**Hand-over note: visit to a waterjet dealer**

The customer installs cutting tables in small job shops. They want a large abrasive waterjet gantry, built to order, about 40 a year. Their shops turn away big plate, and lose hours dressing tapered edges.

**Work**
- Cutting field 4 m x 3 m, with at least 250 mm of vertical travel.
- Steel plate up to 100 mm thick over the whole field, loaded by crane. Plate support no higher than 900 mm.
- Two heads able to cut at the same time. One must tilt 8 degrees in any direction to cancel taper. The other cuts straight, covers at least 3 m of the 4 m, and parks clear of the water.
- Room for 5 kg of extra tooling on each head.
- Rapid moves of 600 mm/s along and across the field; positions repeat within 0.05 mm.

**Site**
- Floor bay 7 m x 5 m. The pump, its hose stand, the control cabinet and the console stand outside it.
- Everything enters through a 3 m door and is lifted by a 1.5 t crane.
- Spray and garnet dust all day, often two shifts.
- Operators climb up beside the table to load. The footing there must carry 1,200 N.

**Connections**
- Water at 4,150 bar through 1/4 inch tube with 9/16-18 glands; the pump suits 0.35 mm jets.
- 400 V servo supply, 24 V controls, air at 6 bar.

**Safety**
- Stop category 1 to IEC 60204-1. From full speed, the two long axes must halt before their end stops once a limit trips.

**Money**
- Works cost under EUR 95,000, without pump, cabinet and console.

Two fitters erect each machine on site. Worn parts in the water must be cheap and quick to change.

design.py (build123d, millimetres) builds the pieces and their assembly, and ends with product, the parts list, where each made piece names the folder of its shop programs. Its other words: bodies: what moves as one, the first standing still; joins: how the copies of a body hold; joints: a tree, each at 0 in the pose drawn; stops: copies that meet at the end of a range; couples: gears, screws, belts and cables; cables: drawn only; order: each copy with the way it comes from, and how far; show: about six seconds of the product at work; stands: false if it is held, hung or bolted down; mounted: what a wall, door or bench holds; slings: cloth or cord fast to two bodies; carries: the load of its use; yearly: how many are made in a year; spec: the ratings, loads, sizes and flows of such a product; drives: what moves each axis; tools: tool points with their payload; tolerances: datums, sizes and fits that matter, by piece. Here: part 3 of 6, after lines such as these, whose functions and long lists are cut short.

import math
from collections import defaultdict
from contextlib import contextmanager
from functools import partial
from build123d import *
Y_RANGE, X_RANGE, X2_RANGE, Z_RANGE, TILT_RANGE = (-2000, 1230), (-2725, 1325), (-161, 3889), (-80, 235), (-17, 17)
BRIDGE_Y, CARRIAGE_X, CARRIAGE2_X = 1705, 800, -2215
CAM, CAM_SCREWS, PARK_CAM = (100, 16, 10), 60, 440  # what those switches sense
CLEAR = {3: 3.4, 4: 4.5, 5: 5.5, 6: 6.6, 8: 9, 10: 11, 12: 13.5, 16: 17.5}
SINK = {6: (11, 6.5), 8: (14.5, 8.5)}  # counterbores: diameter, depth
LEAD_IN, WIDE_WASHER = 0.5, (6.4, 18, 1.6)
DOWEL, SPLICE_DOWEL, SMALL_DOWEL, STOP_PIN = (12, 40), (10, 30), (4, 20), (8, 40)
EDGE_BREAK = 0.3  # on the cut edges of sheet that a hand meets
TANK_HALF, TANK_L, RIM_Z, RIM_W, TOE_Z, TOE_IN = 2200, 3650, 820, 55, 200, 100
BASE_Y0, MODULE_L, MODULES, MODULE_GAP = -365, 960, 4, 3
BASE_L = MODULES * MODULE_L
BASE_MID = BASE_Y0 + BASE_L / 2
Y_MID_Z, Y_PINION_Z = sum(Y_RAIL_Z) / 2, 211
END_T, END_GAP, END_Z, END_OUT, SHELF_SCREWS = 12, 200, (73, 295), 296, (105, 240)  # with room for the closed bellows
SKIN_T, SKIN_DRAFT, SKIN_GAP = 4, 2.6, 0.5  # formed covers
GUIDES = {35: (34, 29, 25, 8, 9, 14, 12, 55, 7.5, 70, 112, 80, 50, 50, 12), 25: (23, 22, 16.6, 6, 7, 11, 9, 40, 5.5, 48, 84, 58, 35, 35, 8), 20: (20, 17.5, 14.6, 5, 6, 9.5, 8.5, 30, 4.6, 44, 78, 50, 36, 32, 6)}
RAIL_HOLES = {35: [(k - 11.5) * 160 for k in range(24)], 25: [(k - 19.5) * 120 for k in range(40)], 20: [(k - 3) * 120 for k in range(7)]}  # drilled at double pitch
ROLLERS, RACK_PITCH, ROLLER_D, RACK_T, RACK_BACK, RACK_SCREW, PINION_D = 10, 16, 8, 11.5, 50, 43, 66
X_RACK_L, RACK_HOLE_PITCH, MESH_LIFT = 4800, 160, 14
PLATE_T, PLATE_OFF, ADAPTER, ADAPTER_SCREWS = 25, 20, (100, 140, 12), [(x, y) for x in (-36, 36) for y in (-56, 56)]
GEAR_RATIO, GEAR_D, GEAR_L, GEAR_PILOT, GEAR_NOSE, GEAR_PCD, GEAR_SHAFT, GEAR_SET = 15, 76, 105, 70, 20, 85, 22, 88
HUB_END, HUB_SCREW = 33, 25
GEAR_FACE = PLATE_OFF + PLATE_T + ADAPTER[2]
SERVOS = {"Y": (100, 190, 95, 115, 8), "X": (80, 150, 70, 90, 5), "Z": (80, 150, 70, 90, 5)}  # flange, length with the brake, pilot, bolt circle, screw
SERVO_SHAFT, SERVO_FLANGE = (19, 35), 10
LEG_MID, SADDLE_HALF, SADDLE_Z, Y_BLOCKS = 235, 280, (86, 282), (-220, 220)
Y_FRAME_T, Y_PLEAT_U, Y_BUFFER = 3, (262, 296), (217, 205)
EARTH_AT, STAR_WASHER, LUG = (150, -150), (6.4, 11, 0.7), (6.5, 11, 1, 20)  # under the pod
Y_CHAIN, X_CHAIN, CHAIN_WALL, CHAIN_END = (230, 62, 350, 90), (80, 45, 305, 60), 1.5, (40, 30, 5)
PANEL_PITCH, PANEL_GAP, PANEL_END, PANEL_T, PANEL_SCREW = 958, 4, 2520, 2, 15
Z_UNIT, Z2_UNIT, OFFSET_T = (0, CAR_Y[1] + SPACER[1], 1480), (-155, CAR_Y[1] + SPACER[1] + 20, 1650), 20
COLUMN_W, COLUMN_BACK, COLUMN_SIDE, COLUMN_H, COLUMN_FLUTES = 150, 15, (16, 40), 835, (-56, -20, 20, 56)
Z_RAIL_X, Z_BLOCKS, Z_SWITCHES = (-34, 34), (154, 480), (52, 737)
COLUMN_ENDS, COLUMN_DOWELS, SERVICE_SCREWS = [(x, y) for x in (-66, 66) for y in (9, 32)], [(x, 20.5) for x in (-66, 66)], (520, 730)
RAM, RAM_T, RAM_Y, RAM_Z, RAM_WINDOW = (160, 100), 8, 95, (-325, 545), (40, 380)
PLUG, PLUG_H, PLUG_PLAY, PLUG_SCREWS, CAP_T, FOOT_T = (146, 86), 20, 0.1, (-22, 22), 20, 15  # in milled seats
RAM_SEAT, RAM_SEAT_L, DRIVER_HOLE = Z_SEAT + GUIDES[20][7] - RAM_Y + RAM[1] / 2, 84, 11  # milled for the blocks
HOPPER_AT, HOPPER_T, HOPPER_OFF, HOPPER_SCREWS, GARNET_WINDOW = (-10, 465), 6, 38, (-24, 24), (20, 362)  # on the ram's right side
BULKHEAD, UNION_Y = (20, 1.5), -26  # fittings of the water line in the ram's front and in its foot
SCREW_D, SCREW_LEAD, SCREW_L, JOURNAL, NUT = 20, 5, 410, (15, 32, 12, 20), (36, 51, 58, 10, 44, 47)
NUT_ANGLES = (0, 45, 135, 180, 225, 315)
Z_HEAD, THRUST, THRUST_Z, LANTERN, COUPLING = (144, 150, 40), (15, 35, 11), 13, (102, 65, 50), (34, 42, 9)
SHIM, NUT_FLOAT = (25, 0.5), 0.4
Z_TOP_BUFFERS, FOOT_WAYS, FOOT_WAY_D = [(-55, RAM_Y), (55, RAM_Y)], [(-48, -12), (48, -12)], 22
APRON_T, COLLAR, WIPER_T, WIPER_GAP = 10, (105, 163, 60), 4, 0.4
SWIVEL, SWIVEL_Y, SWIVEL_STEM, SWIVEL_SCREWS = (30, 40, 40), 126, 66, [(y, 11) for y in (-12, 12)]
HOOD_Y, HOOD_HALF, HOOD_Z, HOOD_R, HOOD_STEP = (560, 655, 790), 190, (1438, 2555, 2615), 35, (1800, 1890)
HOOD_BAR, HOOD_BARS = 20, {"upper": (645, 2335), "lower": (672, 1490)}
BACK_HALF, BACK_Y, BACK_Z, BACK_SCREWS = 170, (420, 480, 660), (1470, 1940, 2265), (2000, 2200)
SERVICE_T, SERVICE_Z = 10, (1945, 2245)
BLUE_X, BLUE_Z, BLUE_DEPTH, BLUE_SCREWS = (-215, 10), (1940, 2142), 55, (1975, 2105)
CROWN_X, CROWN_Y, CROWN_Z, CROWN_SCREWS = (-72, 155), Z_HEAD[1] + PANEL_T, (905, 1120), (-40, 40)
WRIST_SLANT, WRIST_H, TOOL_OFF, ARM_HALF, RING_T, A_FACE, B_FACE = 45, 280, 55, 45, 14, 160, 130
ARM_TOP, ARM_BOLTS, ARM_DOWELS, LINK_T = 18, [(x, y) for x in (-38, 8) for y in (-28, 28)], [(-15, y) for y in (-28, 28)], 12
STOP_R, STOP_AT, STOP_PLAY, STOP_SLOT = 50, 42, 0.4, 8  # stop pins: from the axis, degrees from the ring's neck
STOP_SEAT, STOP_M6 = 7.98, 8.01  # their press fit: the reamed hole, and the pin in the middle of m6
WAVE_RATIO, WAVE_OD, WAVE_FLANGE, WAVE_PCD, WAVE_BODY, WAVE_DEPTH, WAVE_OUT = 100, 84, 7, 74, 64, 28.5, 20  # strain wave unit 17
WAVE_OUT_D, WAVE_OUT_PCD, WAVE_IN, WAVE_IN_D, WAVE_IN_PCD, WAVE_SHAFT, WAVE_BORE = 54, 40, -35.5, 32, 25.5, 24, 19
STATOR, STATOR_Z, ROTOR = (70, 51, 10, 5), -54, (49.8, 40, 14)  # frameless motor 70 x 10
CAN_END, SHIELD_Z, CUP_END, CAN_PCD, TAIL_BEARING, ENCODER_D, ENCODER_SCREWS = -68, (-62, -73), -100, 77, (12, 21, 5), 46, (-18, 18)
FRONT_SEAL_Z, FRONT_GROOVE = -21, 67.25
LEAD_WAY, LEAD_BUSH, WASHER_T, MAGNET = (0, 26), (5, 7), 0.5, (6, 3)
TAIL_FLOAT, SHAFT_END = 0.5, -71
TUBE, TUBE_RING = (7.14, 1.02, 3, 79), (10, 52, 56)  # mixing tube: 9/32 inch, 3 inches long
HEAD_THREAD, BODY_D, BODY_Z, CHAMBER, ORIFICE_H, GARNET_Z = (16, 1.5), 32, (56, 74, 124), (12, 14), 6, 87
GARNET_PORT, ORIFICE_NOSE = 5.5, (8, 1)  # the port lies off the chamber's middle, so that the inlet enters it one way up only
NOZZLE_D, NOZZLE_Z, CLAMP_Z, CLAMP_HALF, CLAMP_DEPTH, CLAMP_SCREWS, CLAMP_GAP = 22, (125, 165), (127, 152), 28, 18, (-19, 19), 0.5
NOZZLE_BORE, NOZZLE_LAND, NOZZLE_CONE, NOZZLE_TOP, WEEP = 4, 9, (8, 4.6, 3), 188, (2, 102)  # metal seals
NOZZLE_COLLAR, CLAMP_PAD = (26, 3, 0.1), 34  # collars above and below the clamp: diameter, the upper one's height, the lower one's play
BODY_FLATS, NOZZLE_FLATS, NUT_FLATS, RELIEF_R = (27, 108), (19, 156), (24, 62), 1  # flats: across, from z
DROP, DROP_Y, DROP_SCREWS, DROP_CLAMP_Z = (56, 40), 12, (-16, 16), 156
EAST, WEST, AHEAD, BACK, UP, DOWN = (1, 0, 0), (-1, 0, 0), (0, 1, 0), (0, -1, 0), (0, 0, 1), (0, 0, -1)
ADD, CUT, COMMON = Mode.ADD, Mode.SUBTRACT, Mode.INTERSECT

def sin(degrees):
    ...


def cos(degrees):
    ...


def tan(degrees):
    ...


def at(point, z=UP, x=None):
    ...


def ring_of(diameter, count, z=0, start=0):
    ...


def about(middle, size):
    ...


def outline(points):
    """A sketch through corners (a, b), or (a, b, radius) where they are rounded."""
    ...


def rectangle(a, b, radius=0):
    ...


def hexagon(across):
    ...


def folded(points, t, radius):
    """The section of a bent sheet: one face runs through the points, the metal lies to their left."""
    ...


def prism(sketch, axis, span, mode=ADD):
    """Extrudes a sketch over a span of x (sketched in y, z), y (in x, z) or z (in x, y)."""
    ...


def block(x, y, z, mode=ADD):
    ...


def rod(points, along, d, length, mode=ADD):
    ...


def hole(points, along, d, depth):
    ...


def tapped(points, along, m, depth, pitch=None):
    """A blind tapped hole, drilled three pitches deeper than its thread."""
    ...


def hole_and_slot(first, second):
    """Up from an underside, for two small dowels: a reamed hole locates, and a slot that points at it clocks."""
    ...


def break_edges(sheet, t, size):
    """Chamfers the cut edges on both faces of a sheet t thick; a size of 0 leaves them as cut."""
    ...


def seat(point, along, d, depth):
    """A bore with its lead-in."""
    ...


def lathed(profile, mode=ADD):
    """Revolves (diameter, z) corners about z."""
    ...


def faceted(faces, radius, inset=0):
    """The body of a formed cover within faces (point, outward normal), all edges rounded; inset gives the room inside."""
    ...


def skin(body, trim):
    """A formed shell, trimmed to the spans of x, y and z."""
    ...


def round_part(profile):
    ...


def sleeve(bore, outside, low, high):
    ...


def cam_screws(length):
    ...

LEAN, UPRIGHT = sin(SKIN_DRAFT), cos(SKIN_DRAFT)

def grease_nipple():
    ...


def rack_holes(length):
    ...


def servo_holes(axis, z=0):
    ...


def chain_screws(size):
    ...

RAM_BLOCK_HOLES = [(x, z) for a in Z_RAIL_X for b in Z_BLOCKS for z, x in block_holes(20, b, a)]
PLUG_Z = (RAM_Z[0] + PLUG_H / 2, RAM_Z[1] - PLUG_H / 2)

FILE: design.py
def make_ram():
    """y from its middle. The driver reaches the blocks' screws through the front wall."""
    w, d = RAM
    with BuildPart() as ram:
        block(about(0, w), about(0, d), RAM_Z)
        block(about(0, w - 2 * RAM_T), about(0, d - 2 * RAM_T), RAM_Z, CUT)
        for z in Z_BLOCKS:
            block(about(0, w), (-d / 2, RAM_SEAT - d / 2), about(z, RAM_SEAT_L), CUT)
        for z in PLUG_Z:
            prism(rectangle(about(0, PLUG[0]), about(0, PLUG[1]), 6), "z", about(z, PLUG_H), CUT)
        for z, way in zip(RAM_Z, (UP, DOWN)):
            extrude(Plane((0, 0, z), EAST, way) * rectangle(*[about(0, size + 2 * LEAD_IN) for size in PLUG], 6 + LEAD_IN), amount=LEAD_IN, dir=way, taper=45, mode=CUT)
        hole([(x, -d / 2, z) for x, z in RAM_BLOCK_HOLES], AHEAD, CLEAR[5], RAM_T)
        hole([(x, d / 2, z) for x, z in RAM_BLOCK_HOLES], BACK, DRIVER_HOLE, RAM_T)
        hole([(x, d / 2, RAM_WINDOW[1]) for x, _ in FOOT_WAYS], BACK, RAM_WINDOW[0], RAM_T)
        hole([(0, d / 2, RAM_WINDOW[1])], BACK, BULKHEAD[0] + 0.5, RAM_T)
        hole([(w / 2, HOPPER_AT[0], GARNET_WINDOW[1])], WEST, GARNET_WINDOW[0], RAM_T)
        hole([(w / 2, HOPPER_AT[0] + y, HOPPER_AT[1]) for y in HOPPER_SCREWS], WEST, 6, RAM_T)
        for s in (-1, 1):
            hole([(s * w / 2, y, z) for y in PLUG_SCREWS for z in PLUG_Z], (-s, 0, 0), CLEAR[6], RAM_T)
    return ram.part


def bulkhead_stem(wall):
    """Through a wall that begins at z = 0, with its gland."""
    rod([(0, 0, 0)], UP, BULKHEAD[0], wall + 10)
    with Locations((0, 0, wall + 10)):
        add(tube_gland())


def make_bulkhead_elbow():
    """The tube leaves it toward -y."""
    with BuildPart() as elbow:
        block(about(0, 26), about(0, 26), (-24, 0))
        bulkhead_stem(RAM_T)
        with Locations(at((0, -13, -12), BACK)):
            add(tube_gland())
    return elbow.part


def make_bulkhead_union():
    with BuildPart() as union:
        prism(hexagon(24), "z", (-10, 0))
        bulkhead_stem(FOOT_T + PLUG_H)
        with Locations(at((0, 0, -10), DOWN)):
            add(tube_gland())
    return union.part


def make_bulkhead_nut():
    with BuildPart() as nut:
        prism(hexagon(27), "z", (0, 8))
        hole([(0, 0, 0)], UP, BULKHEAD[0], 8)
    return nut.part


def make_foot_bush():
    d = FOOT_WAY_D
    return round_part([(15, 3, 1), (d + 6, 3, 1), (d + 6, 0), (d + 0.08, 0), (d + 0.08, -12), (d - 2, -14), (15, -14)])


def grommet(d, wall, bore):
    """Its face lies on z = 0, its barb behind the wall."""
    edge = (1,) if bore else ()
    return round_part([(bore, 3, *edge), (d + 8, 3, 1), (d + 8, 0), (d, 0), (d, -wall), (d + 2, -wall), (d - 2, -wall - 3), (bore, -wall - 3, *edge)])


def ram_plug(way):
    """The spigot that enters the ram from z = 0, with the threads of its side screws."""
    w, d = (size - PLUG_PLAY for size in PLUG)
    prism(rectangle(about(0, w), about(0, d), 7), "z", (0, way * (PLUG_H - LEAD_IN)))
    for s in (-1, 1):
        tapped([(s * w / 2, y, way * PLUG_H / 2) for y in PLUG_SCREWS], (-s, 0, 0), 6, 10)


NUT_HOLES = [(NUT[5] / 2 * cos(a), NUT[5] / 2 * sin(a)) for a in NUT_ANGLES]


def make_ram_cap():
    with BuildPart() as cap:
        prism(rectangle(about(0, RAM[0]), about(0, RAM[1]), 2), "z", (0, CAP_T))
        ram_plug(-1)
        seat((0, 0, CAP_T), DOWN, NUT[0] + NUT_FLOAT, CAP_T + PLUG_H)  # the nut finds the screw before it is tightened
        tapped([(x, y, CAP_T) for x, y in NUT_HOLES], DOWN, 6, 16)
    return cap.part


def make_ram_foot():
    nose = TOOL_OFF + ARM_BOLTS[-1][1] + 11
    with BuildPart() as foot:
        prism(outline([(-RAM[0] / 2, -RAM[1] / 2, 2), (RAM[0] / 2, -RAM[1] / 2, 2), (RAM[0] / 2, nose, 30), (-RAM[0] / 2, nose, 30)]), "z", (-FOOT_T, 0))
        ram_plug(1)
        hole([(x, y, -FOOT_T) for x, y in FOOT_WAYS], UP, FOOT_WAY_D, FOOT_T + PLUG_H)
        hole([(0, UNION_Y, -FOOT_T)], UP, BULKHEAD[0] + 0.5, FOOT_T + PLUG_H)
        hole_and_slot(*[(x, TOOL_OFF + y, -FOOT_T) for x, y in ARM_DOWELS])
        hole([(x, TOOL_OFF + y, -FOOT_T) for x, y in ARM_BOLTS], UP, 8, FOOT_T + PLUG_H)
        hole([(x, DROP_Y, -FOOT_T) for x in DROP_SCREWS], UP, CLEAR[8], FOOT_T + PLUG_H)
    return foot.part


def make_z_head():
    """Carries the screw's bearings and the motor; z from the column's top."""
    w, d, h = Z_HEAD
    with BuildPart() as head:
        prism(rectangle(about(0, w), (0, d), 3), "z", (0, h))
        seat((0, RAM_Y, h), DOWN, THRUST[1], h - THRUST_Z)
        hole([(0, RAM_Y, 0)], UP, 30, h)
        hole([(x, y, 0) for x, y in COLUMN_ENDS], UP, CLEAR[6], h)
        hole_and_slot(*[(x, y, 0) for x, y in COLUMN_DOWELS])
        tapped([(x, RAM_Y + y, h) for x, y, _ in servo_holes("Z")], DOWN, 5, 17)
        tapped([(x, y, 0) for x, y in Z_TOP_BUFFERS], UP, 6, 12)
        for y, way in ((0, AHEAD), (d, BACK)):
            tapped([(x, y, h / 2) for x in CROWN_SCREWS], way, 6, 12)
        tapped([(w / 2, SWIVEL_Y + y, h / 2 + z) for y, z in SWIVEL_SCREWS], WEST, 6, 12)
    return head.part


def make_water_swivel():
    """Its block lies against x = 0; the whip joins the stem, the coil the gland below."""
    w, d, h = SWIVEL
    with BuildPart() as swivel:
        block((0, w), about(0, d), about(0, h))
        with Locations(at((w / 2, -d / 2, -5), BACK)):
            add(round_part([(0, 0), (25, 0), (25, SWIVEL_STEM - 16, 2), (14.3, SWIVEL_STEM - 16), (14.3, SWIVEL_STEM - 8), (18, SWIVEL_STEM - 8), (18, SWIVEL_STEM), (0, SWIVEL_STEM)]))
        with Locations(at((w / 2, 0, -h / 2), DOWN)):
            add(tube_gland())
        hole([(0, y, z) for y, z in SWIVEL_SCREWS], EAST, CLEAR[6], w)
    return swivel.part


def tube_gland():
    """9/16-18, for 1/4 inch high-pressure tube; its collet grips the plain tube behind the thread."""
    return round_part([(0, 0), (14.3, 0), (14.3, 6), (18, 6), (18, 14), (0, 14)])


def lantern_profile():
    (d, h, bore), pilot, spigot = LANTERN, SERVOS["Z"][2], THRUST_Z + 2 * THRUST[2] + SHIM[1] - Z_HEAD[2] - 0.03
    return [(29, spigot), (THRUST[1] - 1.05, spigot), (THRUST[1] - 0.05, spigot + LEAD_IN), (THRUST[1] - 0.05, 0), (d, 0), (d, h), (pilot + 1, h), (pilot, h - LEAD_IN), (pilot, h - 4), (bore, h - 4), (bore, 5), (29, 5)]


COUPLING_SET = (COUPLING[2] + 8, COUPLING[2] + COUPLING[1] - 8)


def make_motor_lantern():
    """Its spigot nips the bearings' outer rings by 0.03, over a shim that is chosen for the pair."""
    with BuildPart() as lantern:
        lathed(lantern_profile())
        hole(servo_holes("Z"), UP, CLEAR[5], LANTERN[1])
        hole([(0, LANTERN[0] / 2, z) for z in COUPLING_SET], BACK, 11, LANTERN[0] / 2)
    return lantern.part


def make_ball_screw():
    """The shoulder lies on z = 0; the ball thread hangs below."""
    d, length, end, end_l = JOURNAL
    return round_part([(0, -SCREW_L), (SCREW_D - 2, -SCREW_L), (SCREW_D, 1 - SCREW_L), (SCREW_D, 0), (d, 0), (d, length), (end, length), (end, length + end_l - LEAD_IN), (end - 1, length + end_l), (0, length + end_l)])


def make_ball_nut():
    d, length, flange, t, flats, _ = NUT
    with BuildPart() as nut:
        with Locations(at((flange / 2 * cos(22.5) - 1, flange / 2 * sin(22.5), t / 2), (cos(22.5), sin(22.5), 0))):
            add(grease_nipple())
        lathed([(SCREW_D, t - length), (d - 1.6, t - length), (d, t - length + 0.8), (d, 0), (flange, 0), (flange, t), (SCREW_D, t)])
        block(about(0, 2 * flange), about(0, flats), (-length, t), COMMON)
        hole([(x, y, 0) for x, y in NUT_HOLES], UP, CLEAR[6], t)
    return nut.part


def inner_ring(size):
    bore, outside, width = size
    return round_part(sleeve(bore, bore + 0.32 * (outside - bore), 0, width))


def outer_ring(size):
    bore, outside, width = size
    gap, race = bore + 0.32 * (outside - bore) + 0.1, bore + 0.68 * (outside - bore)
    return round_part([(gap, 0.3), (race, 0.3), (race, 0), (outside, 0), (outside, width), (race, width), (race, width - 0.3), (gap, width - 0.3)])


def make_lock_nut():
    with BuildPart() as nut:
        lathed([(JOURNAL[0], 0), (21, 0), (25, 2), (25, 8), (JOURNAL[0], 8)])
        with PolarLocations(12.5, 4):
            Box(3, 4, 20, mode=CUT)
    return nut.part


def make_coupling():
    d, length, _ = COUPLING
    folds = [p for z in range(15, 27, 3) for p in ((d - 8, z), (d - 1, z + 1.5))]
    with BuildPart() as coupling:
        lathed([(JOURNAL[2], 0), (d, 0), (d, 14), *folds, (d - 8, 27), (d, 28), (d, length), (SERVO_SHAFT[0], length), (SERVO_SHAFT[0], 18), (JOURNAL[2], 18)])
        hole([(0, 0, z - COUPLING[2]) for z in COUPLING_SET], AHEAD, 6, d)
    return coupling.part


Z_LOW_BUFFERS = [(x, 31) for x in Z_RAIL_X]
COLLAR_SCREWS = [(s * (COLLAR[0] - 12), y) for s in (-1, 1) for y in (25, 140)]


def ram_way(gap):
    return rectangle(about(0, RAM[0] + 2 * gap), about(RAM_Y, RAM[1] + 2 * gap), gap)


def apron(sketch):
    """Closes the column's foot and carries the lower buffers and the collar."""
    prism(sketch, "z", (-APRON_T, 0))
    prism(ram_way(1.5), "z", (-APRON_T, 0), CUT)
    hole([(x, y, 0) for x, y in COLUMN_ENDS], DOWN, CLEAR[6], APRON_T)
    hole([(x, y, 0) for x, y in Z_LOW_BUFFERS], DOWN, 6, APRON_T)
    hole([(x, y, 0) for x, y in COLLAR_SCREWS], DOWN, 5, APRON_T)


def make_hood_apron():
    half, bar = BACK_HALF - PANEL_T, HOOD_BARS["lower"][0] - Z_UNIT[1]
    with BuildPart() as piece:
        apron(rectangle((-half, half), (BACK_Y[1] - Z_UNIT[1], bar + 12), 3))
        hole([(x, bar, 0) for x in CROWN_SCREWS], DOWN, 6, APRON_T)
        for s in (-1, 1):
            tapped([(s * half, y, -APRON_T / 2) for y in (25, 140)], (-s, 0, 0), 5, 12)
    return piece.part


def make_plain_apron():
    with BuildPart() as piece:
        apron(rectangle(about(0, 2 * COLLAR[0]), (0, COLLAR[1]), 2))
    return piece.part


def make_ram_collar():
    half, front, high = COLLAR
    with BuildPart() as collar:
        prism(folded([(half, 0), (half, front), (-half, front), (-half, 0)], PANEL_T, 6), "z", (-high, 0))
    return collar.part


def make_ram_wiper():
    half, front, _ = COLLAR
    with BuildPart() as wiper:
        prism(rectangle((-half - 10, half + 10), (-4, front + 5), 8), "z", (0, WIPER_T))
        prism(ram_way(WIPER_GAP), "z", (0, WIPER_T), CUT)
        hole([(x, y, 0) for x, y in COLLAR_SCREWS], UP, CLEAR[5], WIPER_T)
    return wiper.part


# Covers of the Z units

HOOD_FACES = [((0, HOOD_Y[2], 2000), AHEAD), ((0, HOOD_Y[0] - 70, 2000), BACK), ((0, HOOD_Y[0], HOOD_Z[2]), (0, HOOD_Z[2] - HOOD_Z[1], HOOD_Y[2] - HOOD_Y[0])), ((0, HOOD_Y[0], HOOD_Z[0]), (0, LEAN, -UPRIGHT)), *[((s * HOOD_HALF, HOOD_Y[0], 0), (s * UPRIGHT, LEAN, 0)) for s in (-1, 1)]]
HOOD = partial(faceted, HOOD_FACES, HOOD_R), ((-250, 250), (HOOD_Y[0], 800), (1400, 2700))
HOOD_RIM = [(1400, HOOD_Y[1]), (HOOD_STEP[0], HOOD_Y[1]), (HOOD_STEP[1], HOOD_Y[0])]


def hood_screw(bar, s):
    """Point and normal on the hood's outside, in line with the end of a bar."""
    y, z = HOOD_BARS[bar]
    normal = Vector(s * UPRIGHT, LEAN, 0)
    return Vector(s * (HOOD_HALF - (y - HOOD_Y[0]) * tan(SKIN_DRAFT) - SKIN_T / UPRIGHT), y, z) + normal * SKIN_T, normal


def make_z_hood():
    with BuildPart() as hood:
        skin(*HOOD)
        prism(outline([*[(y, z) for z, y in HOOD_RIM], (HOOD_Y[0], 1400)]), "x", (-250, 250), CUT)
        for point, normal in [hood_screw(bar, s) for bar in HOOD_BARS for s in (-1, 1)]:
            hole([point], -normal, CLEAR[6], SKIN_T)
    return hood.part


def hood_bar_half(bar):
    point, normal = hood_screw(bar, 1)
    return (point - normal * SKIN_T).X


def hood_bar(bar, across):
    """Mitred to the hood's draft."""
    half, mitre = hood_bar_half(bar), HOOD_BAR / 2 * tan(SKIN_DRAFT)
    with BuildPart() as piece:
        prism(outline([(s * (half - y * mitre), y * HOOD_BAR / 2) for s in (-1, 1) for y in (-s, s)]), "z", about(0, HOOD_BAR))
        hole([Vector(x, 0, 0) - Vector(across) * HOOD_BAR / 2 for x in CROWN_SCREWS], across, CLEAR[6], HOOD_BAR)
        for s in (-1, 1):
            tapped([(s * half, 0, 0)], -hood_screw(bar, s)[1], 6, 14)
    return piece.part


def make_upper_hood_bar():
    return hood_bar("upper", AHEAD)


def make_lower_hood_bar():
    return hood_bar("lower", UP)


BACK_HOLES = [(Z_UNIT[1] - SERVICE_T / 2, z) for z in BACK_SCREWS] + [(Z_UNIT[1] + y, Z_UNIT[2] - APRON_T / 2) for y in (25, 140)]


def lid_flange(x, y, top):
    """Folds the wall that stands at y[0] forward over the top, with a relief at each corner."""
    block((x[0] - 1, x[1] + 1), (y[0], y[0] + 8), (top - 8, top), CUT)
    prism(folded([(y[1], top), (y[0], top), (y[0], top - 8)], PANEL_T, PANEL_T), "x", (x[0] + 7, x[1] - 7))


def make_z_back_cover(edge=EDGE_BREAK):
    (rear, side, front), (low, over, top) = BACK_Y, BACK_Z
    with BuildPart() as cover:
        prism(folded([(-BACK_HALF, front), (-BACK_HALF, rear), (BACK_HALF, rear), (BACK_HALF, front)], PANEL_T, PANEL_T), "z", (low - 4, top))
        block((-BACK_HALF, BACK_HALF), (rear, side), (low - 4, over), CUT)
        lid_flange((-BACK_HALF, BACK_HALF), (rear, Z_UNIT[1] - 2), top)
        break_edges(cover, PANEL_T, edge)
        hole([(-BACK_HALF, y, z) for y, z in BACK_HOLES], EAST, CLEAR[5], 2 * BACK_HALF)
    return cover.part


def make_junction_cover(edge=EDGE_BREAK):
    """y from the offset plate's back."""
    (left, right), rear = BLUE_X, -BLUE_DEPTH
    with BuildPart() as cover:
        prism(folded([(left, OFFSET_T - 1), (left, rear), (right, rear), (right, OFFSET_T - 1)], PANEL_T, PANEL_T), "z", BLUE_Z)
        lid_flange(BLUE_X, (rear, OFFSET_T - 1), BLUE_Z[1])
        break_edges(cover, PANEL_T, edge)
        hole([(left, OFFSET_T / 2, z) for z in BLUE_SCREWS], EAST, CLEAR[5], right - left)
    return cover.part


CROWN_SCREW_Z = COLUMN_H + Z_HEAD[2] / 2


def crown_tail(y):
    """Reaches down to the Z head, and is screwed to it."""
    block(about(0, 110), (y, y + PANEL_T), (CROWN_SCREW_Z - 14, CROWN_Z[0]))
    hole([(x, y, CROWN_SCREW_Z) for x in CROWN_SCREWS], AHEAD, CLEAR[6], PANEL_T)


def make_motor_crown():
    """Three walls round the second unit's motor."""
    (left, right), (low, top), front = CROWN_X, CROWN_Z, CROWN_Y - PANEL_T
    with BuildPart() as crown:
        prism(folded([(left, front), (left, -PANEL_T), (right, -PANEL_T), (right, front)], PANEL_T, PANEL_T), "z", (low, top - PANEL_T))
        prism(outline([(front, top - PANEL_T), (front - PANEL_T, top - PANEL_T), (front, top - 2 * PANEL_T)]), "x", CROWN_X, CUT)
        crown_tail(-PANEL_T)
    return crown.part


def make_crown_lid():
    with BuildPart() as lid:
        prism(folded([(CROWN_Y, CROWN_Z[0]), (CROWN_Y, CROWN_Z[1]), (-PANEL_T, CROWN_Z[1])], PANEL_T, PANEL_T), "x", CROWN_X)
        crown_tail(CROWN_Y - PANEL_T)
    return lid.part


# Wrist

A_AXIS, B_AXIS = Vector(sin(WRIST_SLANT), 0, cos(WRIST_SLANT)), Vector(0, sin(WRIST_SLANT), cos(WRIST_SLANT))
WRIST_ANGLE = A_AXIS.get_angle(B_AXIS)
A_SEAT, B_SEAT = A_FACE + WAVE_OUT, B_FACE + WAVE_OUT

def slanted(s, t, angle=90 - WRIST_SLANT):
    """The point s along an axis that rises at that angle, and t across it."""
    return s * cos(angle) - t * sin(angle), s * sin(angle) + t * cos(angle)


def drive_frame(axis, distance, x):
    """The frame of a wrist drive: z looks along the axis at the tool point."""
    return at(axis * distance, -axis, x)


def round_end(frame, radius, depth):
    """Rounds the end of a lug, at -y of the frame, about its axis."""
    with BuildSketch() as corners:
        with Locations((0, -radius)):
            Rectangle(4 * radius, 2 * radius)
        Circle(radius, mode=CUT)
    extrude(Plane(frame).offset(-depth - 1) * corners.sketch, amount=depth + 2, dir=Plane(frame).z_dir, mode=CUT)


def stop_pin(frame, toward):
    """The place of a ring's stop pin, on the side of its neck where the next link's neck lies."""
    plane = Plane(frame)
    return plane.from_local_coords((math.copysign(STOP_R * sin(STOP_AT), plane.x_dir.dot(Vector(toward))), STOP_R * cos(STOP_AT), 0))


def drive_ring(frame, toward):
    """Seat of a strain wave unit, with the holes of its screws and of its stop pin."""
    plane = Plane(frame)
    round_end(frame, ARM_HALF, RING_T)
    seat(plane.origin, -plane.z_dir, WAVE_BODY, RING_T)
    hole([plane.from_local_coords(p) for p in ring_of(WAVE_PCD, 12)], -plane.z_dir, CLEAR[3], RING_T)
    hole([stop_pin(frame, toward)], -plane.z_dir, STOP_SEAT, RING_T)


def output_pad(frame, pin):
    """A recess that centres on the unit's output, with the holes of its screws, and the arc in which the stop pin runs."""
    plane = Plane(frame)
    hole([plane.from_local_coords((0, 0, WAVE_OUT))], -plane.z_dir, WAVE_OUT_D, 1)
    hole([plane.from_local_coords(p) for p in ring_of(WAVE_OUT_PCD, 12, WAVE_OUT)], plane.z_dir, CLEAR[3], LINK_T)
    x, y, _ = plane.to_local_coords(pin)
    swing = TILT_RANGE[1] - math.degrees(STOP_PLAY / 2 / STOP_R)
    with BuildSketch() as arc:
        SlotArc(Edge.make_circle(STOP_R, start_angle=-swing, end_angle=swing), STOP_PIN[0] + STOP_PLAY, rotation=math.degrees(math.atan2(y, x)))
    extrude(plane.offset(WAVE_OUT - 1) * arc.sketch, amount=STOP_SLOT, dir=plane.z_dir, mode=CUT)


A_FRAME, B_FRAME = drive_frame(A_AXIS, A_SEAT, BACK), drive_frame(B_AXIS, B_SEAT, EAST)


def wrist_arm_blank():
    top, under = WRIST_H, WRIST_H - ARM_TOP
    with BuildPart() as arm:
        prism(outline([slanted(A_SEAT, -ARM_HALF), slanted(A_SEAT + RING_T, -ARM_HALF), (*slanted(A_SEAT + RING_T, 62), 15), (100, top, 50), (-55, top), (-55, under), (76, under, 45), (*slanted(A_SEAT, 80), 25)]), "y", (-ARM_HALF, ARM_HALF))
    return arm.part


def make_wrist_arm():
    with BuildPart() as arm:
        add(wrist_arm_blank())
        drive_ring(A_FRAME, B_AXIS)
        hole([(x, y, WRIST_H - ARM_TOP) for x, y in ARM_BOLTS], UP, CLEAR[8], ARM_TOP)
        hole([(x, y, WRIST_H - ARM_TOP) for x, y in ARM_DOWELS], UP, SMALL_DOWEL[0], ARM_TOP)
    return arm.part


LINK_A = drive_frame(Vector(EAST), A_SEAT, UP)
LINK_B = drive_frame(Vector(cos(WRIST_ANGLE), sin(WRIST_ANGLE), 0), B_SEAT, DOWN)
LINK_PLACE = at((0, 0, 0), A_AXIS.cross(B_AXIS), A_AXIS)
LINK_UP = Plane(LINK_PLACE).to_local_coords(Vector(UP))
A_PIN, B_PIN = stop_pin(A_FRAME, B_AXIS), Plane(LINK_PLACE).from_local_coords(stop_pin(LINK_B, LINK_UP))


def wrist_link_blank():
    """x along axis A; axis B lies in the plane z = 0."""
    near, far = A_FACE - LINK_T, A_FACE + 1
    corner = lambda x, s: (x, (s - x * cos(WRIST_ANGLE)) / sin(WRIST_ANGLE))
    with BuildPart() as link:
        prism(outline([(near, -ARM_HALF), (far, -ARM_HALF), (*corner(far, B_SEAT + RING_T), 35), slanted(B_SEAT + RING_T, ARM_HALF, WRIST_ANGLE), slanted(B_SEAT, ARM_HALF, WRIST_ANGLE), (*corner(near, B_SEAT), 25)]), "z", (-ARM_HALF, ARM_HALF))
    return link.part


def make_wrist_link():
    with BuildPart() as link:
        add(wrist_link_blank())
        round_end(LINK_A * Pos(0, 0, WAVE_OUT + LINK_T), ARM_HALF, LINK_T + 1)
        output_pad(LINK_A, Plane(LINK_PLACE).to_local_coords(A_PIN))
        drive_ring(LINK_B, LINK_UP)
    return link.part


def head_clamp_blank():
    near, far, (low, high) = B_FACE - LINK_T, B_FACE + 1, CLAMP_Z
    level = lambda s, z: ((s - z * cos(WRIST_SLANT)) / sin(WRIST_SLANT), z)
    with BuildPart() as clamp:
        prism(outline([slanted(near, -CLAMP_PAD), slanted(far, -CLAMP_PAD), (*level(far, high), 10), (CLAMP_GAP, high), (CLAMP_GAP, low), (*level(near, low), 12)]), "x", (-CLAMP_PAD, CLAMP_PAD))
    return clamp.part


def make_head_clamp():
    low, high = CLAMP_Z
    with BuildPart() as clamp:
        add(head_clamp_blank())
        round_end(B_FRAME * Pos(0, 0, WAVE_OUT + LINK_T), CLAMP_PAD, LINK_T + 1)
        output_pad(B_FRAME, B_PIN)
        hole([(0, 0, low)], UP, NOZZLE_D, high - low)
        tapped([(x, CLAMP_GAP, sum(CLAMP_Z) / 2) for x in CLAMP_SCREWS], AHEAD, 6, 14)
    return clamp.part


def make_clamp_cap():
    with BuildPart() as cap:
        prism(outline([(-CLAMP_HALF, -CLAMP_GAP), (-CLAMP_HALF, -CLAMP_GAP - CLAMP_DEPTH, 3), (CLAMP_HALF, -CLAMP_GAP - CLAMP_DEPTH, 3), (CLAMP_HALF, -CLAMP_GAP)]), "z", CLAMP_Z)
        hole([(0, 0, CLAMP_Z[0])], UP, NOZZLE_D, CLAMP_Z[1] - CLAMP_Z[0])
        hole([(x, 0, sum(CLAMP_Z) / 2) for x in CLAMP_SCREWS], BACK, CLEAR[6], CLAMP_DEPTH + 1)
    return cap.part


DROP_H = WRIST_H + Z2_UNIT[2] - Z_UNIT[2]
DROP_OFF = DROP[1] / 2 + CLAMP_DEPTH + CLAMP_GAP


def make_drop_arm():
    """Holds the straight head under the second ram; z from the tool point."""
    with BuildPart() as arm:
        block(about(0, DROP[0]), about(0, DROP[1]), (CLAMP_Z[0] - 5, DROP_H))
        tapped([(x, 0, DROP_H) for x in DROP_SCREWS], DOWN, 8, 20)
        hole([(x, DROP[1] / 2, DROP_CLAMP_Z) for x in CLAMP_SCREWS], BACK, CLEAR[6], DROP[1])
    return arm.part


def make_clamp_base():
    top = DROP_CLAMP_Z + 7
    with BuildPart() as base:
        block((-CLAMP_HALF, CLAMP_HALF), (CLAMP_GAP, CLAMP_GAP + CLAMP_DEPTH), (CLAMP_Z[0], top))
        hole([(0, 0, CLAMP_Z[0])], UP, NOZZLE_D, top - CLAMP_Z[0])
        hole([(0, 0, CLAMP_Z[1])], UP, NOZZLE_COLLAR[0] + 1, top - CLAMP_Z[1])
        hole([(x, CLAMP_GAP, z) for x in CLAMP_SCREWS for z in (sum(CLAMP_Z) / 2, DROP_CLAMP_Z)], AHEAD, 6, CLAMP_DEPTH)
    return base.part


def make_wave_housing():
    with BuildPart() as case:
        lathed([(WAVE_SHAFT + 0.2, -WAVE_DEPTH), (WAVE_BODY - 1.6, -WAVE_DEPTH), (WAVE_BODY, 0.8 - WAVE_DEPTH), (WAVE_BODY, 0), (WAVE_OD, 0), (WAVE_OD, WAVE_FLANGE), (WAVE_BODY, WAVE_FLANGE), (WAVE_BODY, WAVE_OUT - 2), (WAVE_OUT_D + 0.2, WAVE_OUT - 2), (WAVE_OUT_D + 0.2, 2), (WAVE_SHAFT + 0.2, 2)])
        hole(ring_of(WAVE_PCD, 12), UP, 3.5, WAVE_FLANGE)
    return case.part


def make_wave_output():
    with BuildPart() as disc:
        lathed([(WAVE_SHAFT + 0.9, 2.3), (WAVE_OUT_D, 2.3), (WAVE_OUT_D, WAVE_OUT - 0.3), (WAVE_OUT_D - 0.6, WAVE_OUT), (WAVE_SHAFT + 0.9, WAVE_OUT)])
        hole(ring_of(WAVE_OUT_PCD, 12, WAVE_OUT), DOWN, 3, 5)
    return disc.part


def make_wave_generator():
    with BuildPart() as shaft:
        lathed([(WAVE_BORE, WAVE_IN), (WAVE_IN_D, WAVE_IN), (WAVE_IN_D, -WAVE_DEPTH - 0.4), (WAVE_SHAFT, -WAVE_DEPTH - 0.4), (WAVE_SHAFT, WAVE_OUT - 1), (WAVE_BORE, WAVE_OUT - 1)])
        hole(ring_of(WAVE_IN_PCD, 6, WAVE_IN), UP, 3, 5)
    return shaft.part


STATOR_TOP, ROTOR_TOP = STATOR_Z + STATOR[2], STATOR_Z + (STATOR[2] + ROTOR[2]) / 2


def make_wrist_stator():
    outside, bore, stack, coil = STATOR
    low, top = STATOR_Z, STATOR_TOP
    with BuildPart() as stator:
        lathed([(bore, low), (bore + 3, low), (bore + 3, low - coil, 1.5), (outside - 4, low - coil, 1.5), (outside - 4, low), (outside, low), (outside, top), (outside - 4, top), (outside - 4, top + coil, 1.5), (bore + 3, top + coil, 1.5), (bore + 3, top), (bore, top)])
        with Locations((0, 0, low + stack / 2)):
            with PolarLocations(bore / 2, 18):
                Box(2.4, 1.2, stack, mode=CUT)  # slot mouths
    return stator.part


def make_wrist_rotor():
    with BuildPart() as rotor:
        lathed(sleeve(ROTOR[1], ROTOR[0], ROTOR_TOP - ROTOR[2], ROTOR_TOP))
        with Locations((0, 0, ROTOR_TOP - ROTOR[2] / 2)):
            with PolarLocations(ROTOR[0] / 2, 20):
                Box(4, 0.5, ROTOR[2], mode=CUT)  # between the magnets
    return rotor.part


SEAL_GROOVE = (66.8, 2.7)


def can_profile():
    bore, pilot, (low, high) = STATOR[0] + 0.05, WAVE_BODY + 0.05, about(FRONT_SEAL_Z, SEAL_GROOVE[1])
    return [(pilot + 1, -RING_T), (WAVE_OD, -RING_T), (WAVE_OD, CAN_END), (bore + 1.2, CAN_END), (bore, CAN_END + 1.5), (bore, STATOR_TOP), (STATOR[0] - 2.5, STATOR_TOP), (STATOR[0] - 2.5, -32), (pilot, -32),
            (pilot, low), (FRONT_GROOVE, low), (FRONT_GROOVE, high), (pilot, high), (pilot, -RING_T - LEAD_IN)]


def make_wrist_housing():
    with BuildPart() as can:
        lathed(can_profile())
        tapped(ring_of(WAVE_PCD, 12, -RING_T), DOWN, 3, 10)
        tapped(ring_of(CAN_PCD, 4, CAN_END, 45), UP, 3, 9)
    return can.part


def shaft_profile():
    low, pilot, d = ROTOR_TOP - ROTOR[2], WAVE_IN + 3, TAIL_BEARING[0]
    return [(0, WAVE_IN), (WAVE_IN_D + 0.03, WAVE_IN), (WAVE_IN_D + 0.03, pilot - LEAD_IN), (WAVE_IN_D + 1.03, pilot), (44, pilot), (44, ROTOR_TOP), (ROTOR[1] - 0.04, ROTOR_TOP), (ROTOR[1] - 0.04, low + LEAD_IN), (ROTOR[1] - 1.04, low),
            (14.5, low), (14.5, SHIELD_Z[0] + TAIL_FLOAT), (d, SHIELD_Z[0] + TAIL_FLOAT), (d, SHAFT_END + LEAD_IN), (d - 1, SHAFT_END), (MAGNET[0] + 0.1, SHAFT_END), (MAGNET[0] + 0.1, SHAFT_END + MAGNET[1]), (0, SHAFT_END + MAGNET[1])]


def make_rotor_shaft():
    with BuildPart() as shaft:
        lathed(shaft_profile())
        hole(ring_of(WAVE_IN_PCD, 6, WAVE_IN), DOWN, CLEAR[3], 25)
    return shaft.part


SEAL_Z = (CAN_END + 3, SHIELD_Z[1] - 3)


def shield_profile():
    (front, back), d, (_, seat_d, width) = SHIELD_Z, STATOR[0] - 0.02, TAIL_BEARING
    groove = lambda z: [(d, z + SEAL_GROOVE[1] / 2), (SEAL_GROOVE[0], z + SEAL_GROOVE[1] / 2), (SEAL_GROOVE[0], z - SEAL_GROOVE[1] / 2), (d, z - SEAL_GROOVE[1] / 2)]
    return [(seat_d + 1, front), (d - 0.8, front), (d, front - 0.4), *groove(SEAL_Z[0]), (d, CAN_END), (WAVE_OD, CAN_END), (WAVE_OD, back), (d, back), *groove(SEAL_Z[1]), (d, back - 5.6), (d - 0.8, back - 6), (62, back - 6), (62, back),
            (18.5, back), (18.5, front - width), (seat_d - 0.01, front - width), (seat_d - 0.01, front - LEAD_IN)]


def make_bearing_shield():
    with BuildPart() as shield:
        lathed(shield_profile())
        hole(ring_of(CAN_PCD, 4, CAN_END, 45), DOWN, CLEAR[3], 5)
        hole([(x, 0, SHIELD_Z[1]) for x in ENCODER_SCREWS], UP, 3, SHIELD_Z[0] - SHIELD_Z[1])
        hole([(*LEAD_WAY, SHIELD_Z[1])], UP, LEAD_BUSH[1], SHIELD_Z[0] - SHIELD_Z[1])
    return shield.part


def cup_profile():
    bore, mouth = STATOR[0] + 0.05, SHIELD_Z[1]
    return [(0, CUP_END), (WAVE_OD - 1, CUP_END), (WAVE_OD, CUP_END + LEAD_IN), (WAVE_OD, mouth), (bore + 1.2, mouth), (bore, mouth - 1.5), (bore, CUP_END + 5), (0, CUP_END + 5)]


GLAND_AT = (0, 18)


def make_encoder_cap():
    with BuildPart() as cup:
        lathed(cup_profile())
        hole(ring_of(CAN_PCD, 4, CUP_END, 45), UP, CLEAR[3], SHIELD_Z[1] - CUP_END)
        hole([(*GLAND_AT, CUP_END)], UP, 12, 5)
    return cup.part


def make_encoder_board():
    with BuildPart() as board:
        rod([(0, 0, 0)], UP, ENCODER_D, 1.6)
        hole([(x, 0, 0) for x in ENCODER_SCREWS], UP, 3.2, 1.6)
    return board.part


def make_lead_bush():
    return round_part(sleeve(LEAD_BUSH[0], LEAD_BUSH[1] - 0.05, SHIELD_Z[1], SHIELD_Z[0]))


def o_ring(bore, cord=2):
    with BuildPart() as ring:
        Torus((bore + cord) / 2, cord / 2)
    return ring.part


def make_cable_gland():
    with BuildPart() as gland:
        prism(hexagon(15), "z", (0, 3.5))
        lathed([(0, -8), (12, -8), (12, 5.5), (16.7, 5.5), (16.7, 16), (12, 22), (0, 22)])
        hole([(0, 0, -8)], UP, 6.5, 30)
    return gland.part


# Cutting head

CHAMBER_TOP = TUBE[3] + CHAMBER[1]
ORIFICE_TOP = CHAMBER_TOP + ORIFICE_H
THREAD_ROOT = HEAD_THREAD[0] - 1.6 * HEAD_THREAD[1]
BODY_THREAD, NUT_Z, NOZZLE_THREAD = BODY_Z[2] - 20, (38, 72), (ORIFICE_TOP + 6, NOZZLE_TOP - NOZZLE_CONE[2])


def flats(across, span):
    for s in (-1, 1):
        block(about(0, 2 * across), (s * across / 2, s * across), span, CUT)


def body_profile():
    m, (low, shoulder, top) = HEAD_THREAD[0], BODY_Z
    return [(7.2, low + 1), (7.2 + 2 * tan(30), low), (m - 2, low), (m, low + 1), (m, shoulder - 3), (THREAD_ROOT, shoulder - 3), (THREAD_ROOT, shoulder), (BODY_D - 2, shoulder), (BODY_D, shoulder + 1), (BODY_D, top - 1), (BODY_D - 2, top), (m, top), (m, BODY_THREAD),
            (m - HEAD_THREAD[1], BODY_THREAD), (m - HEAD_THREAD[1], ORIFICE_TOP + 1), (CHAMBER[0] + 0.05, ORIFICE_TOP + 1), (CHAMBER[0] + 0.05, TUBE[3]), (7.2, TUBE[3])]


def make_head_body():
    with BuildPart() as body:
        lathed(body_profile())
        hole([(-BODY_D / 2, 0, GARNET_Z)], EAST, 8, BODY_D / 2)
        hole([(BODY_D / 2, 0, WEEP[1])], WEST, WEEP[0], BODY_D / 2)  # vents a leak at the orifice
        flats(BODY_FLATS[0], (BODY_FLATS[1], BODY_Z[2]))
    return body.part


def nut_profile():
    m, (low, top), under = HEAD_THREAD[0], NUT_Z, TUBE_RING[1]
    return [(7.3, low), (14, low), (28, low + 12), (28, top - 1), (26, top), (m, top), (m, under + 3), (m - HEAD_THREAD[1], under + 3), (m - HEAD_THREAD[1], under), (7.3, under)]


def make_nozzle_nut():
    """Hand tight: it bears no pressure, and only holds the mixing tube up by its ring."""
    with BuildPart() as nut:
        lathed(nut_profile())  # knurled above the spray guard
        flats(NUT_FLATS[0], (NUT_FLATS[1], NUT_Z[1]))
    return nut.part


def nozzle_profile():
    m, (low, high), (start, end), tip = HEAD_THREAD[0], NOZZLE_Z, NOZZLE_THREAD, ORIFICE_TOP
    collar, (under, over) = NOZZLE_COLLAR[0], (CLAMP_Z[0] - NOZZLE_COLLAR[2], CLAMP_Z[1])
    shank = [(collar, low), (collar, under), (NOZZLE_D, under), (NOZZLE_D, over), (collar, over), (collar, over + NOZZLE_COLLAR[1]), (NOZZLE_D, over + NOZZLE_COLLAR[1]), (NOZZLE_D, high)]
    return [(NOZZLE_BORE, tip), (NOZZLE_LAND, tip), (11.8, tip + 2), (11.8, start), (m - 2, start), (m, start + 1), (m, low - 3), (THREAD_ROOT, low - 3, RELIEF_R), (THREAD_ROOT, low, RELIEF_R), *shank,
            (THREAD_ROOT, high, RELIEF_R), (THREAD_ROOT, high + 3, RELIEF_R), (m, high + 3), (m, end - 1), (m - 2, end), (NOZZLE_CONE[0], end), (NOZZLE_CONE[1], NOZZLE_TOP), (NOZZLE_BORE, NOZZLE_TOP)]


def make_nozzle_tube():
    """Its land seals on the orifice and its 59 degree cone in the valve. The upper collar rests on the clamp and sets the tool point."""
    with BuildPart() as tube:
        lathed(nozzle_profile())
        flats(NOZZLE_FLATS[0], (NOZZLE_FLATS[1], NOZZLE_Z[1]))
    return tube.part


def make_mixing_tube():
    (d, bore, tip, top), (ring, low, high) = TUBE, TUBE_RING
    return round_part([(bore, tip), (3, tip), (d, tip + 9), (d, low), (ring, low), (ring, high), (d, high), (d, top), (4, top), (bore, top - 8)])


def make_mixing_chamber():
    d, nose = ORIFICE_NOSE
    with BuildPart() as chamber:
        lathed([(4, TUBE[3]), (CHAMBER[0], TUBE[3]), (CHAMBER[0], CHAMBER_TOP), (d + 0.1, CHAMBER_TOP), (d + 0.1, CHAMBER_TOP - nose - 0.2), (1.2, CHAMBER_TOP - nose - 0.2), (1.2, CHAMBER_TOP - 3), (5, CHAMBER_TOP - 3)])
        hole([(0, 0, GARNET_Z)], WEST, GARNET_PORT, CHAMBER[0])
    return chamber.part


def make_orifice():
    d, nose = ORIFICE_NOSE
    return round_part([(1.2, CHAMBER_TOP - nose), (d, CHAMBER_TOP - nose), (d, CHAMBER_TOP), (CHAMBER[0], CHAMBER_TOP), (CHAMBER[0], ORIFICE_TOP), (0.35, ORIFICE_TOP), (0.35, ORIFICE_TOP - 1), (1.2, ORIFICE_TOP - 2)])


def make_garnet_inlet():
    """Its spigot enters the mixing chamber's port and keys it."""
    return round_part([(4, -2.5), (GARNET_PORT - 0.7, -2.5), (GARNET_PORT - 0.1, -2), (GARNET_PORT - 0.1, 0), (6.5, 0), (6.5, 1), (8, 1), (8, 12), (13, 12), (13, 20), (8, 20), (8, 32), (4, 32)])


def make_spray_guard():
    return round_part([(27.2, NUT_FLATS[1] - 1), (34, NUT_FLATS[1] - 1), (34, 52), (54, 16), (51, 16), (31, 50), (27.2, 52)])


VALVE_FACE, VALVE_Z = NOZZLE_Z[1] + 1, NOZZLE_TOP + 7


def make_cutting_valve():
    with BuildPart() as valve:
        prism(rectangle((-16, 16), (-16, 16), 4), "z", (VALVE_FACE, VALVE_Z + 16))
        with Locations(at((-16, 0, VALVE_Z), WEST)):
            add(round_part([(0, 0), (22, 0), (22, 8), (30, 8), (30, 40), (20, 40), (20, 48), (72, 48, 3), (72, 74, 5), (12, 74), (12, 84), (0, 84)]))  # air actuator
        with Locations(at((0, -16, VALVE_Z), BACK)):
            add(tube_gland())
        hole([(0, 0, VALVE_FACE)], UP, HEAD_THREAD[0], NOZZLE_THREAD[1] + 1.5 - VALVE_FACE)
        lathed([(0, NOZZLE_THREAD[1]), (NOZZLE_CONE[0], NOZZLE_THREAD[1]), (NOZZLE_CONE[1], NOZZLE_TOP), (NOZZLE_BORE, NOZZLE_TOP + 0.5), (NOZZLE_BORE, VALVE_Z + 3), (0, VALVE_Z + 3)], CUT)
        hole([(0, 0, VALVE_Z)], BACK, NOZZLE_BORE, 30)
    return valve.part


# Standard fasteners: the head's bearing face lies on z = 0

SOCKET_HEADS = {3: (5.5, 2.5), 4: (7, 3), 5: (8.5, 4), 6: (10, 5), 8: (13, 6), 10: (16, 8), 12: (18, 10), 16: (24, 14)}
BUTTON_HEADS, FLAT_HEAD = {5: (9.5, 2.75, 3), 6: (10.5, 3.3, 4)}, (11.2, 3.1, 3)


def screw(m, length, head, top, key):
    with BuildPart() as piece:
        lathed([(0, -length), (m * 0.8, -length), (m, 0.1 * m - length), (m, 0), *head, (0, top)])
        prism(hexagon(key), "z", (top - 0.4 * m, top), CUT)
    return piece.part


def cap_screw(m, length):
    d, key = SOCKET_HEADS[m]
    return screw(m, length, [(d, 0), (d, 0.9 * m), (d - 0.2 * m, m)], m, key)


def button_screw(m, length):
    d, high, key = BUTTON_HEADS[m]
    return screw(m, length, [(d, 0), (d, 0.15 * high), (0.8 * d, 0.65 * high), (1.3 * key, high)], high, key)


def countersunk_screw(m, length):
    d, high, key = FLAT_HEAD
    with BuildPart() as piece:
        lathed([(0, -length), (m * 0.8, -length), (m, 0.1 * m - length), (m, -high), (d, 0), (0, 0)])
        prism(hexagon(key), "z", (-0.4 * m, 0), CUT)
    return piece.part


def set_screw(m, length):
    return screw(m, length, [], 0, m / 2)


def make_wide_washer():
    return round_part(sleeve(*WIDE_WASHER[:2], 0, WIDE_WASHER[2]))


def dowel(size):
    d, length = size
    return round_part([(0, 0), (0.8 * d, 0), (d, 0.1 * d), (d, length - 0.1 * d), (0.8 * d, length), (0, length)])


# Erecting the machine: each copy gets its place, its body and its step in the order

PLACES, BODIES, JOINS, ORDER = defaultdict(list), defaultdict(list), [], []
BENCHES = [ORDER]


class Site:
    """A frame on a body. Places and ways are given in its own coordinates."""

    def __init__(self, body, frame=Location()):
        self.body, self.frame = body, frame

    def moved(self, place=Location(), body=None):
        return Site(body or self.body, self.frame * place)

    def point(self, *p):
        return [round(v, 4) for v in (self.frame * Pos(*p)).position]

    def way(self, v):
        return [round(c, 6) for c in (self.frame * Pos(*v)).position - self.frame.position]

    def copies(self, piece, places):
        names = []
        for place in places or [Location()]:
            PLACES[piece].append(self.frame * place)
            names.append(f"{piece}-{len(PLACES[piece])}")
        BODIES[self.body] += names
        return names

    def put(self, names, way=UP, travel=0):
        BENCHES[-1].append({"put": names, **({"from": self.way(way), "travel": travel} if travel else {})})

    def further(self, *moves):
        """Lengthens the last step's way by more moves, from its place outward."""
        step = BENCHES[-1][-1]
        step["path"] = [[c * step["travel"] for c in step.pop("from")], *[self.way(move) for move in moves]]
        del step["travel"]

    def fit(self, piece, way=UP, travel=0, *places, **joins):
        """Brings copies in from that way; weld=, glue= and the like name what they are joined to."""
        names = self.copies(piece, places)
        self.put(names, way, travel)
        JOINS.extend([name, other, how] for how, others in joins.items() for other in others for name in names)
        return names

    def screw(self, m, length, way, points, kind="Screw"):
        """Threads are locked with threadlocker, but not next to plastics; those of the tank's joints get thread sealant."""
        return self.fit(f"{kind} M{m}x{length}", way, length + 2, *[at(p, way) for p in points])

    def cover_screw(self, length, way, points):
        """M6, over a wide washer that spreads its load on the plastic."""
        self.fit("Wide washer", way, 10, *[at(p, way) for p in points])
        self.screw(6, length, way, [Vector(p) + Vector(way) * WIDE_WASHER[2] for p in points], "Button screw")

    def unit(self, parts, way, travel):
        """The parts of one bought unit, each on its own body."""
        names = [site.copies(piece, [])[0] for site, piece in parts]
        self.put(names, way, travel)
        return names

    @contextmanager
    def aside(self, name, *path):
        """What is fitted within is built on the bench, and comes in along the path (from its place outward)."""
        BENCHES.append([])
        yield
        steps = BENCHES.pop()
        BENCHES[-1] += [{"group": name, "steps": steps}, {"put": ["@" + name], "path": [self.way(move) for move in path]}]


FLOOR = Site("frame")
BRIDGE = FLOOR.moved(Pos(0, BRIDGE_Y, 0), "bridge")
SIDES = {"left": -1, "right": 1}
JOINTS, COUPLES, DRIVES, SLINGS, STOPS = [], [], [], [], []
EARTHS, SWITCH_GAP = {}, 1.5


def beside(s, y):
    """The frame of a side: x runs outward from the tank's wall."""
    return Pos(s * TANK_HALF, y, 0) * Rot(0, 0, 90 - 90 * s)


def joint(name, kind, on, moves, site, axis, span=None, **words):
    JOINTS.append({"name": name, "type": kind, "on": on, "moves": moves, "at": site.point(0, 0, 0), "axis": site.way(axis), **({"range": list(span)} if span else {}), **words})


def fit_guide(site, size, length):
    site.fit(f"Guide rail {size}", UP, 60)
    site.screw(GUIDES[size][3], length, UP, [(x, 0, GUIDES[size][1] - GUIDES[size][6]) for x in RAIL_HOLES[size]])


def fit_rack(site, name, length):
    rack_name = site.fit(name, UP, 40)
    site.screw(6, 20, UP, [(x, -RACK_SCREW, RACK_T - SINK[6][1]) for x in rack_holes(length)])
    return rack_name[0]


def fit_cam(site, name="Limit cam", length=CAM[0]):
    site.fit(name, UP, 20)
    site.screw(5, 16, UP, [(x, 0, CAM[2]) for x in cam_screws(length)], "Countersunk screw")


def fit_earth(site, travel=20):
    """The lead comes from -y."""
    site.fit("Earth lock washer", UP, travel)  # its teeth bite through the paint
    site.fit("Earth lug", UP, travel, Pos(0, 0, STAR_WASHER[2]))
    site.fit("Screw M6x10", UP, travel, Pos(0, 0, STAR_WASHER[2] + LUG[2]))
    return site


def fit_servo(site, axis, rotor, length):
    """site lies on the motor's flange."""
    motor = site.unit([(site, f"{axis} servo motor"), (site.moved(body=rotor), f"{axis} servo rotor")], UP, 60)
    site.screw(SERVOS[axis][4], length, UP, servo_holes(axis, SERVO_FLANGE))
    return motor


def fit_pinion_drive(site, name, axis, slide, rack_name, along, way):
    """site lies on the pinion's axis, level with the rack's seat. along: from the rack's middle; way: the slide's sense along the rack."""
    spin = Rot(0, 0, -(along - RACK_PITCH / 2) % RACK_PITCH * 360 / (ROLLERS * RACK_PITCH))
    case, pinion, rotor = site.moved(Pos(0, 0, GEAR_FACE)), site.moved(spin, f"{name} pinion"), site.moved(Pos(0, 0, GEAR_FACE), f"{name} rotor")
    with site.aside(f"{name} drive", (0, MESH_LIFT, 0), (0, 0, 120)):
        _, output, sun = case.unit([(case, f"{axis} gearbox"), (pinion.moved(Pos(0, 0, GEAR_FACE)), f"{axis} gearbox output"), (rotor, f"{axis} gearbox input")], UP, 0)
        case.fit("Drive adapter", DOWN, 70, Pos(0, 0, -ADAPTER[2]))
        case.screw(6, 16, DOWN, ring_of(GEAR_PCD, 4, SINK[6][1] - ADAPTER[2], 45))
        wheel = pinion.fit("Roller pinion", DOWN, 60)
        pinion.screw(6, 8, BACK, [(0, -GEAR_SHAFT / 2 - 8, HUB_SCREW)], "Set screw")
    case.screw(8, 30, UP, [(x, y, 0) for x, y in ADAPTER_SCREWS])
    motor = fit_servo(case.moved(Pos(0, 0, GEAR_L)), axis, rotor.body, 25)
    rotor.screw(6, 8, AHEAD, [(0, SERVO_SHAFT[0] / 2 + 8, GEAR_SET)], "Set screw")
    for body in (pinion.body, rotor.body):
        joint(body, "hinge", site.body, body, site, UP)
    COUPLES.append({"follows": pinion.body, "drive": slide, "ratio": -way * 360 / (ROLLERS * RACK_PITCH), "between": [wheel[0], rack_name]})
    COUPLES.append({"follows": rotor.body, "drive": pinion.body, "ratio": GEAR_RATIO, "between": [sun, output], "unit": True})
    return motor


def fit_chain_end(site, size, name, length):
    end = site.fit(f"{name} chain end", UP, 80)
    site.screw(5, length, UP, [(x, y, CHAIN_END[2]) for x, y in chain_screws(size)])
    return end


# Floor rails

MODULE_AT = [(k - (MODULES - 1) / 2) * MODULE_L for k in range(MODULES)]
SADDLE_Y = BRIDGE_Y + LEG_MID
Y_BELLOWS = {e: BASE_L / 2 + END_GAP - e * (SADDLE_Y - BASE_MID) - SADDLE_HALF - Y_FRAME_T for e in (-1, 1)}


def rail_end(rail, e):
    """The frame at an end of a rail: y runs outward."""
    return rail.moved(Pos(0, e * BASE_L / 2, Y_MID_Z) * Rot(90 - 90 * e, 0, 0) * Pos(0, 0, -Y_MID_Z))
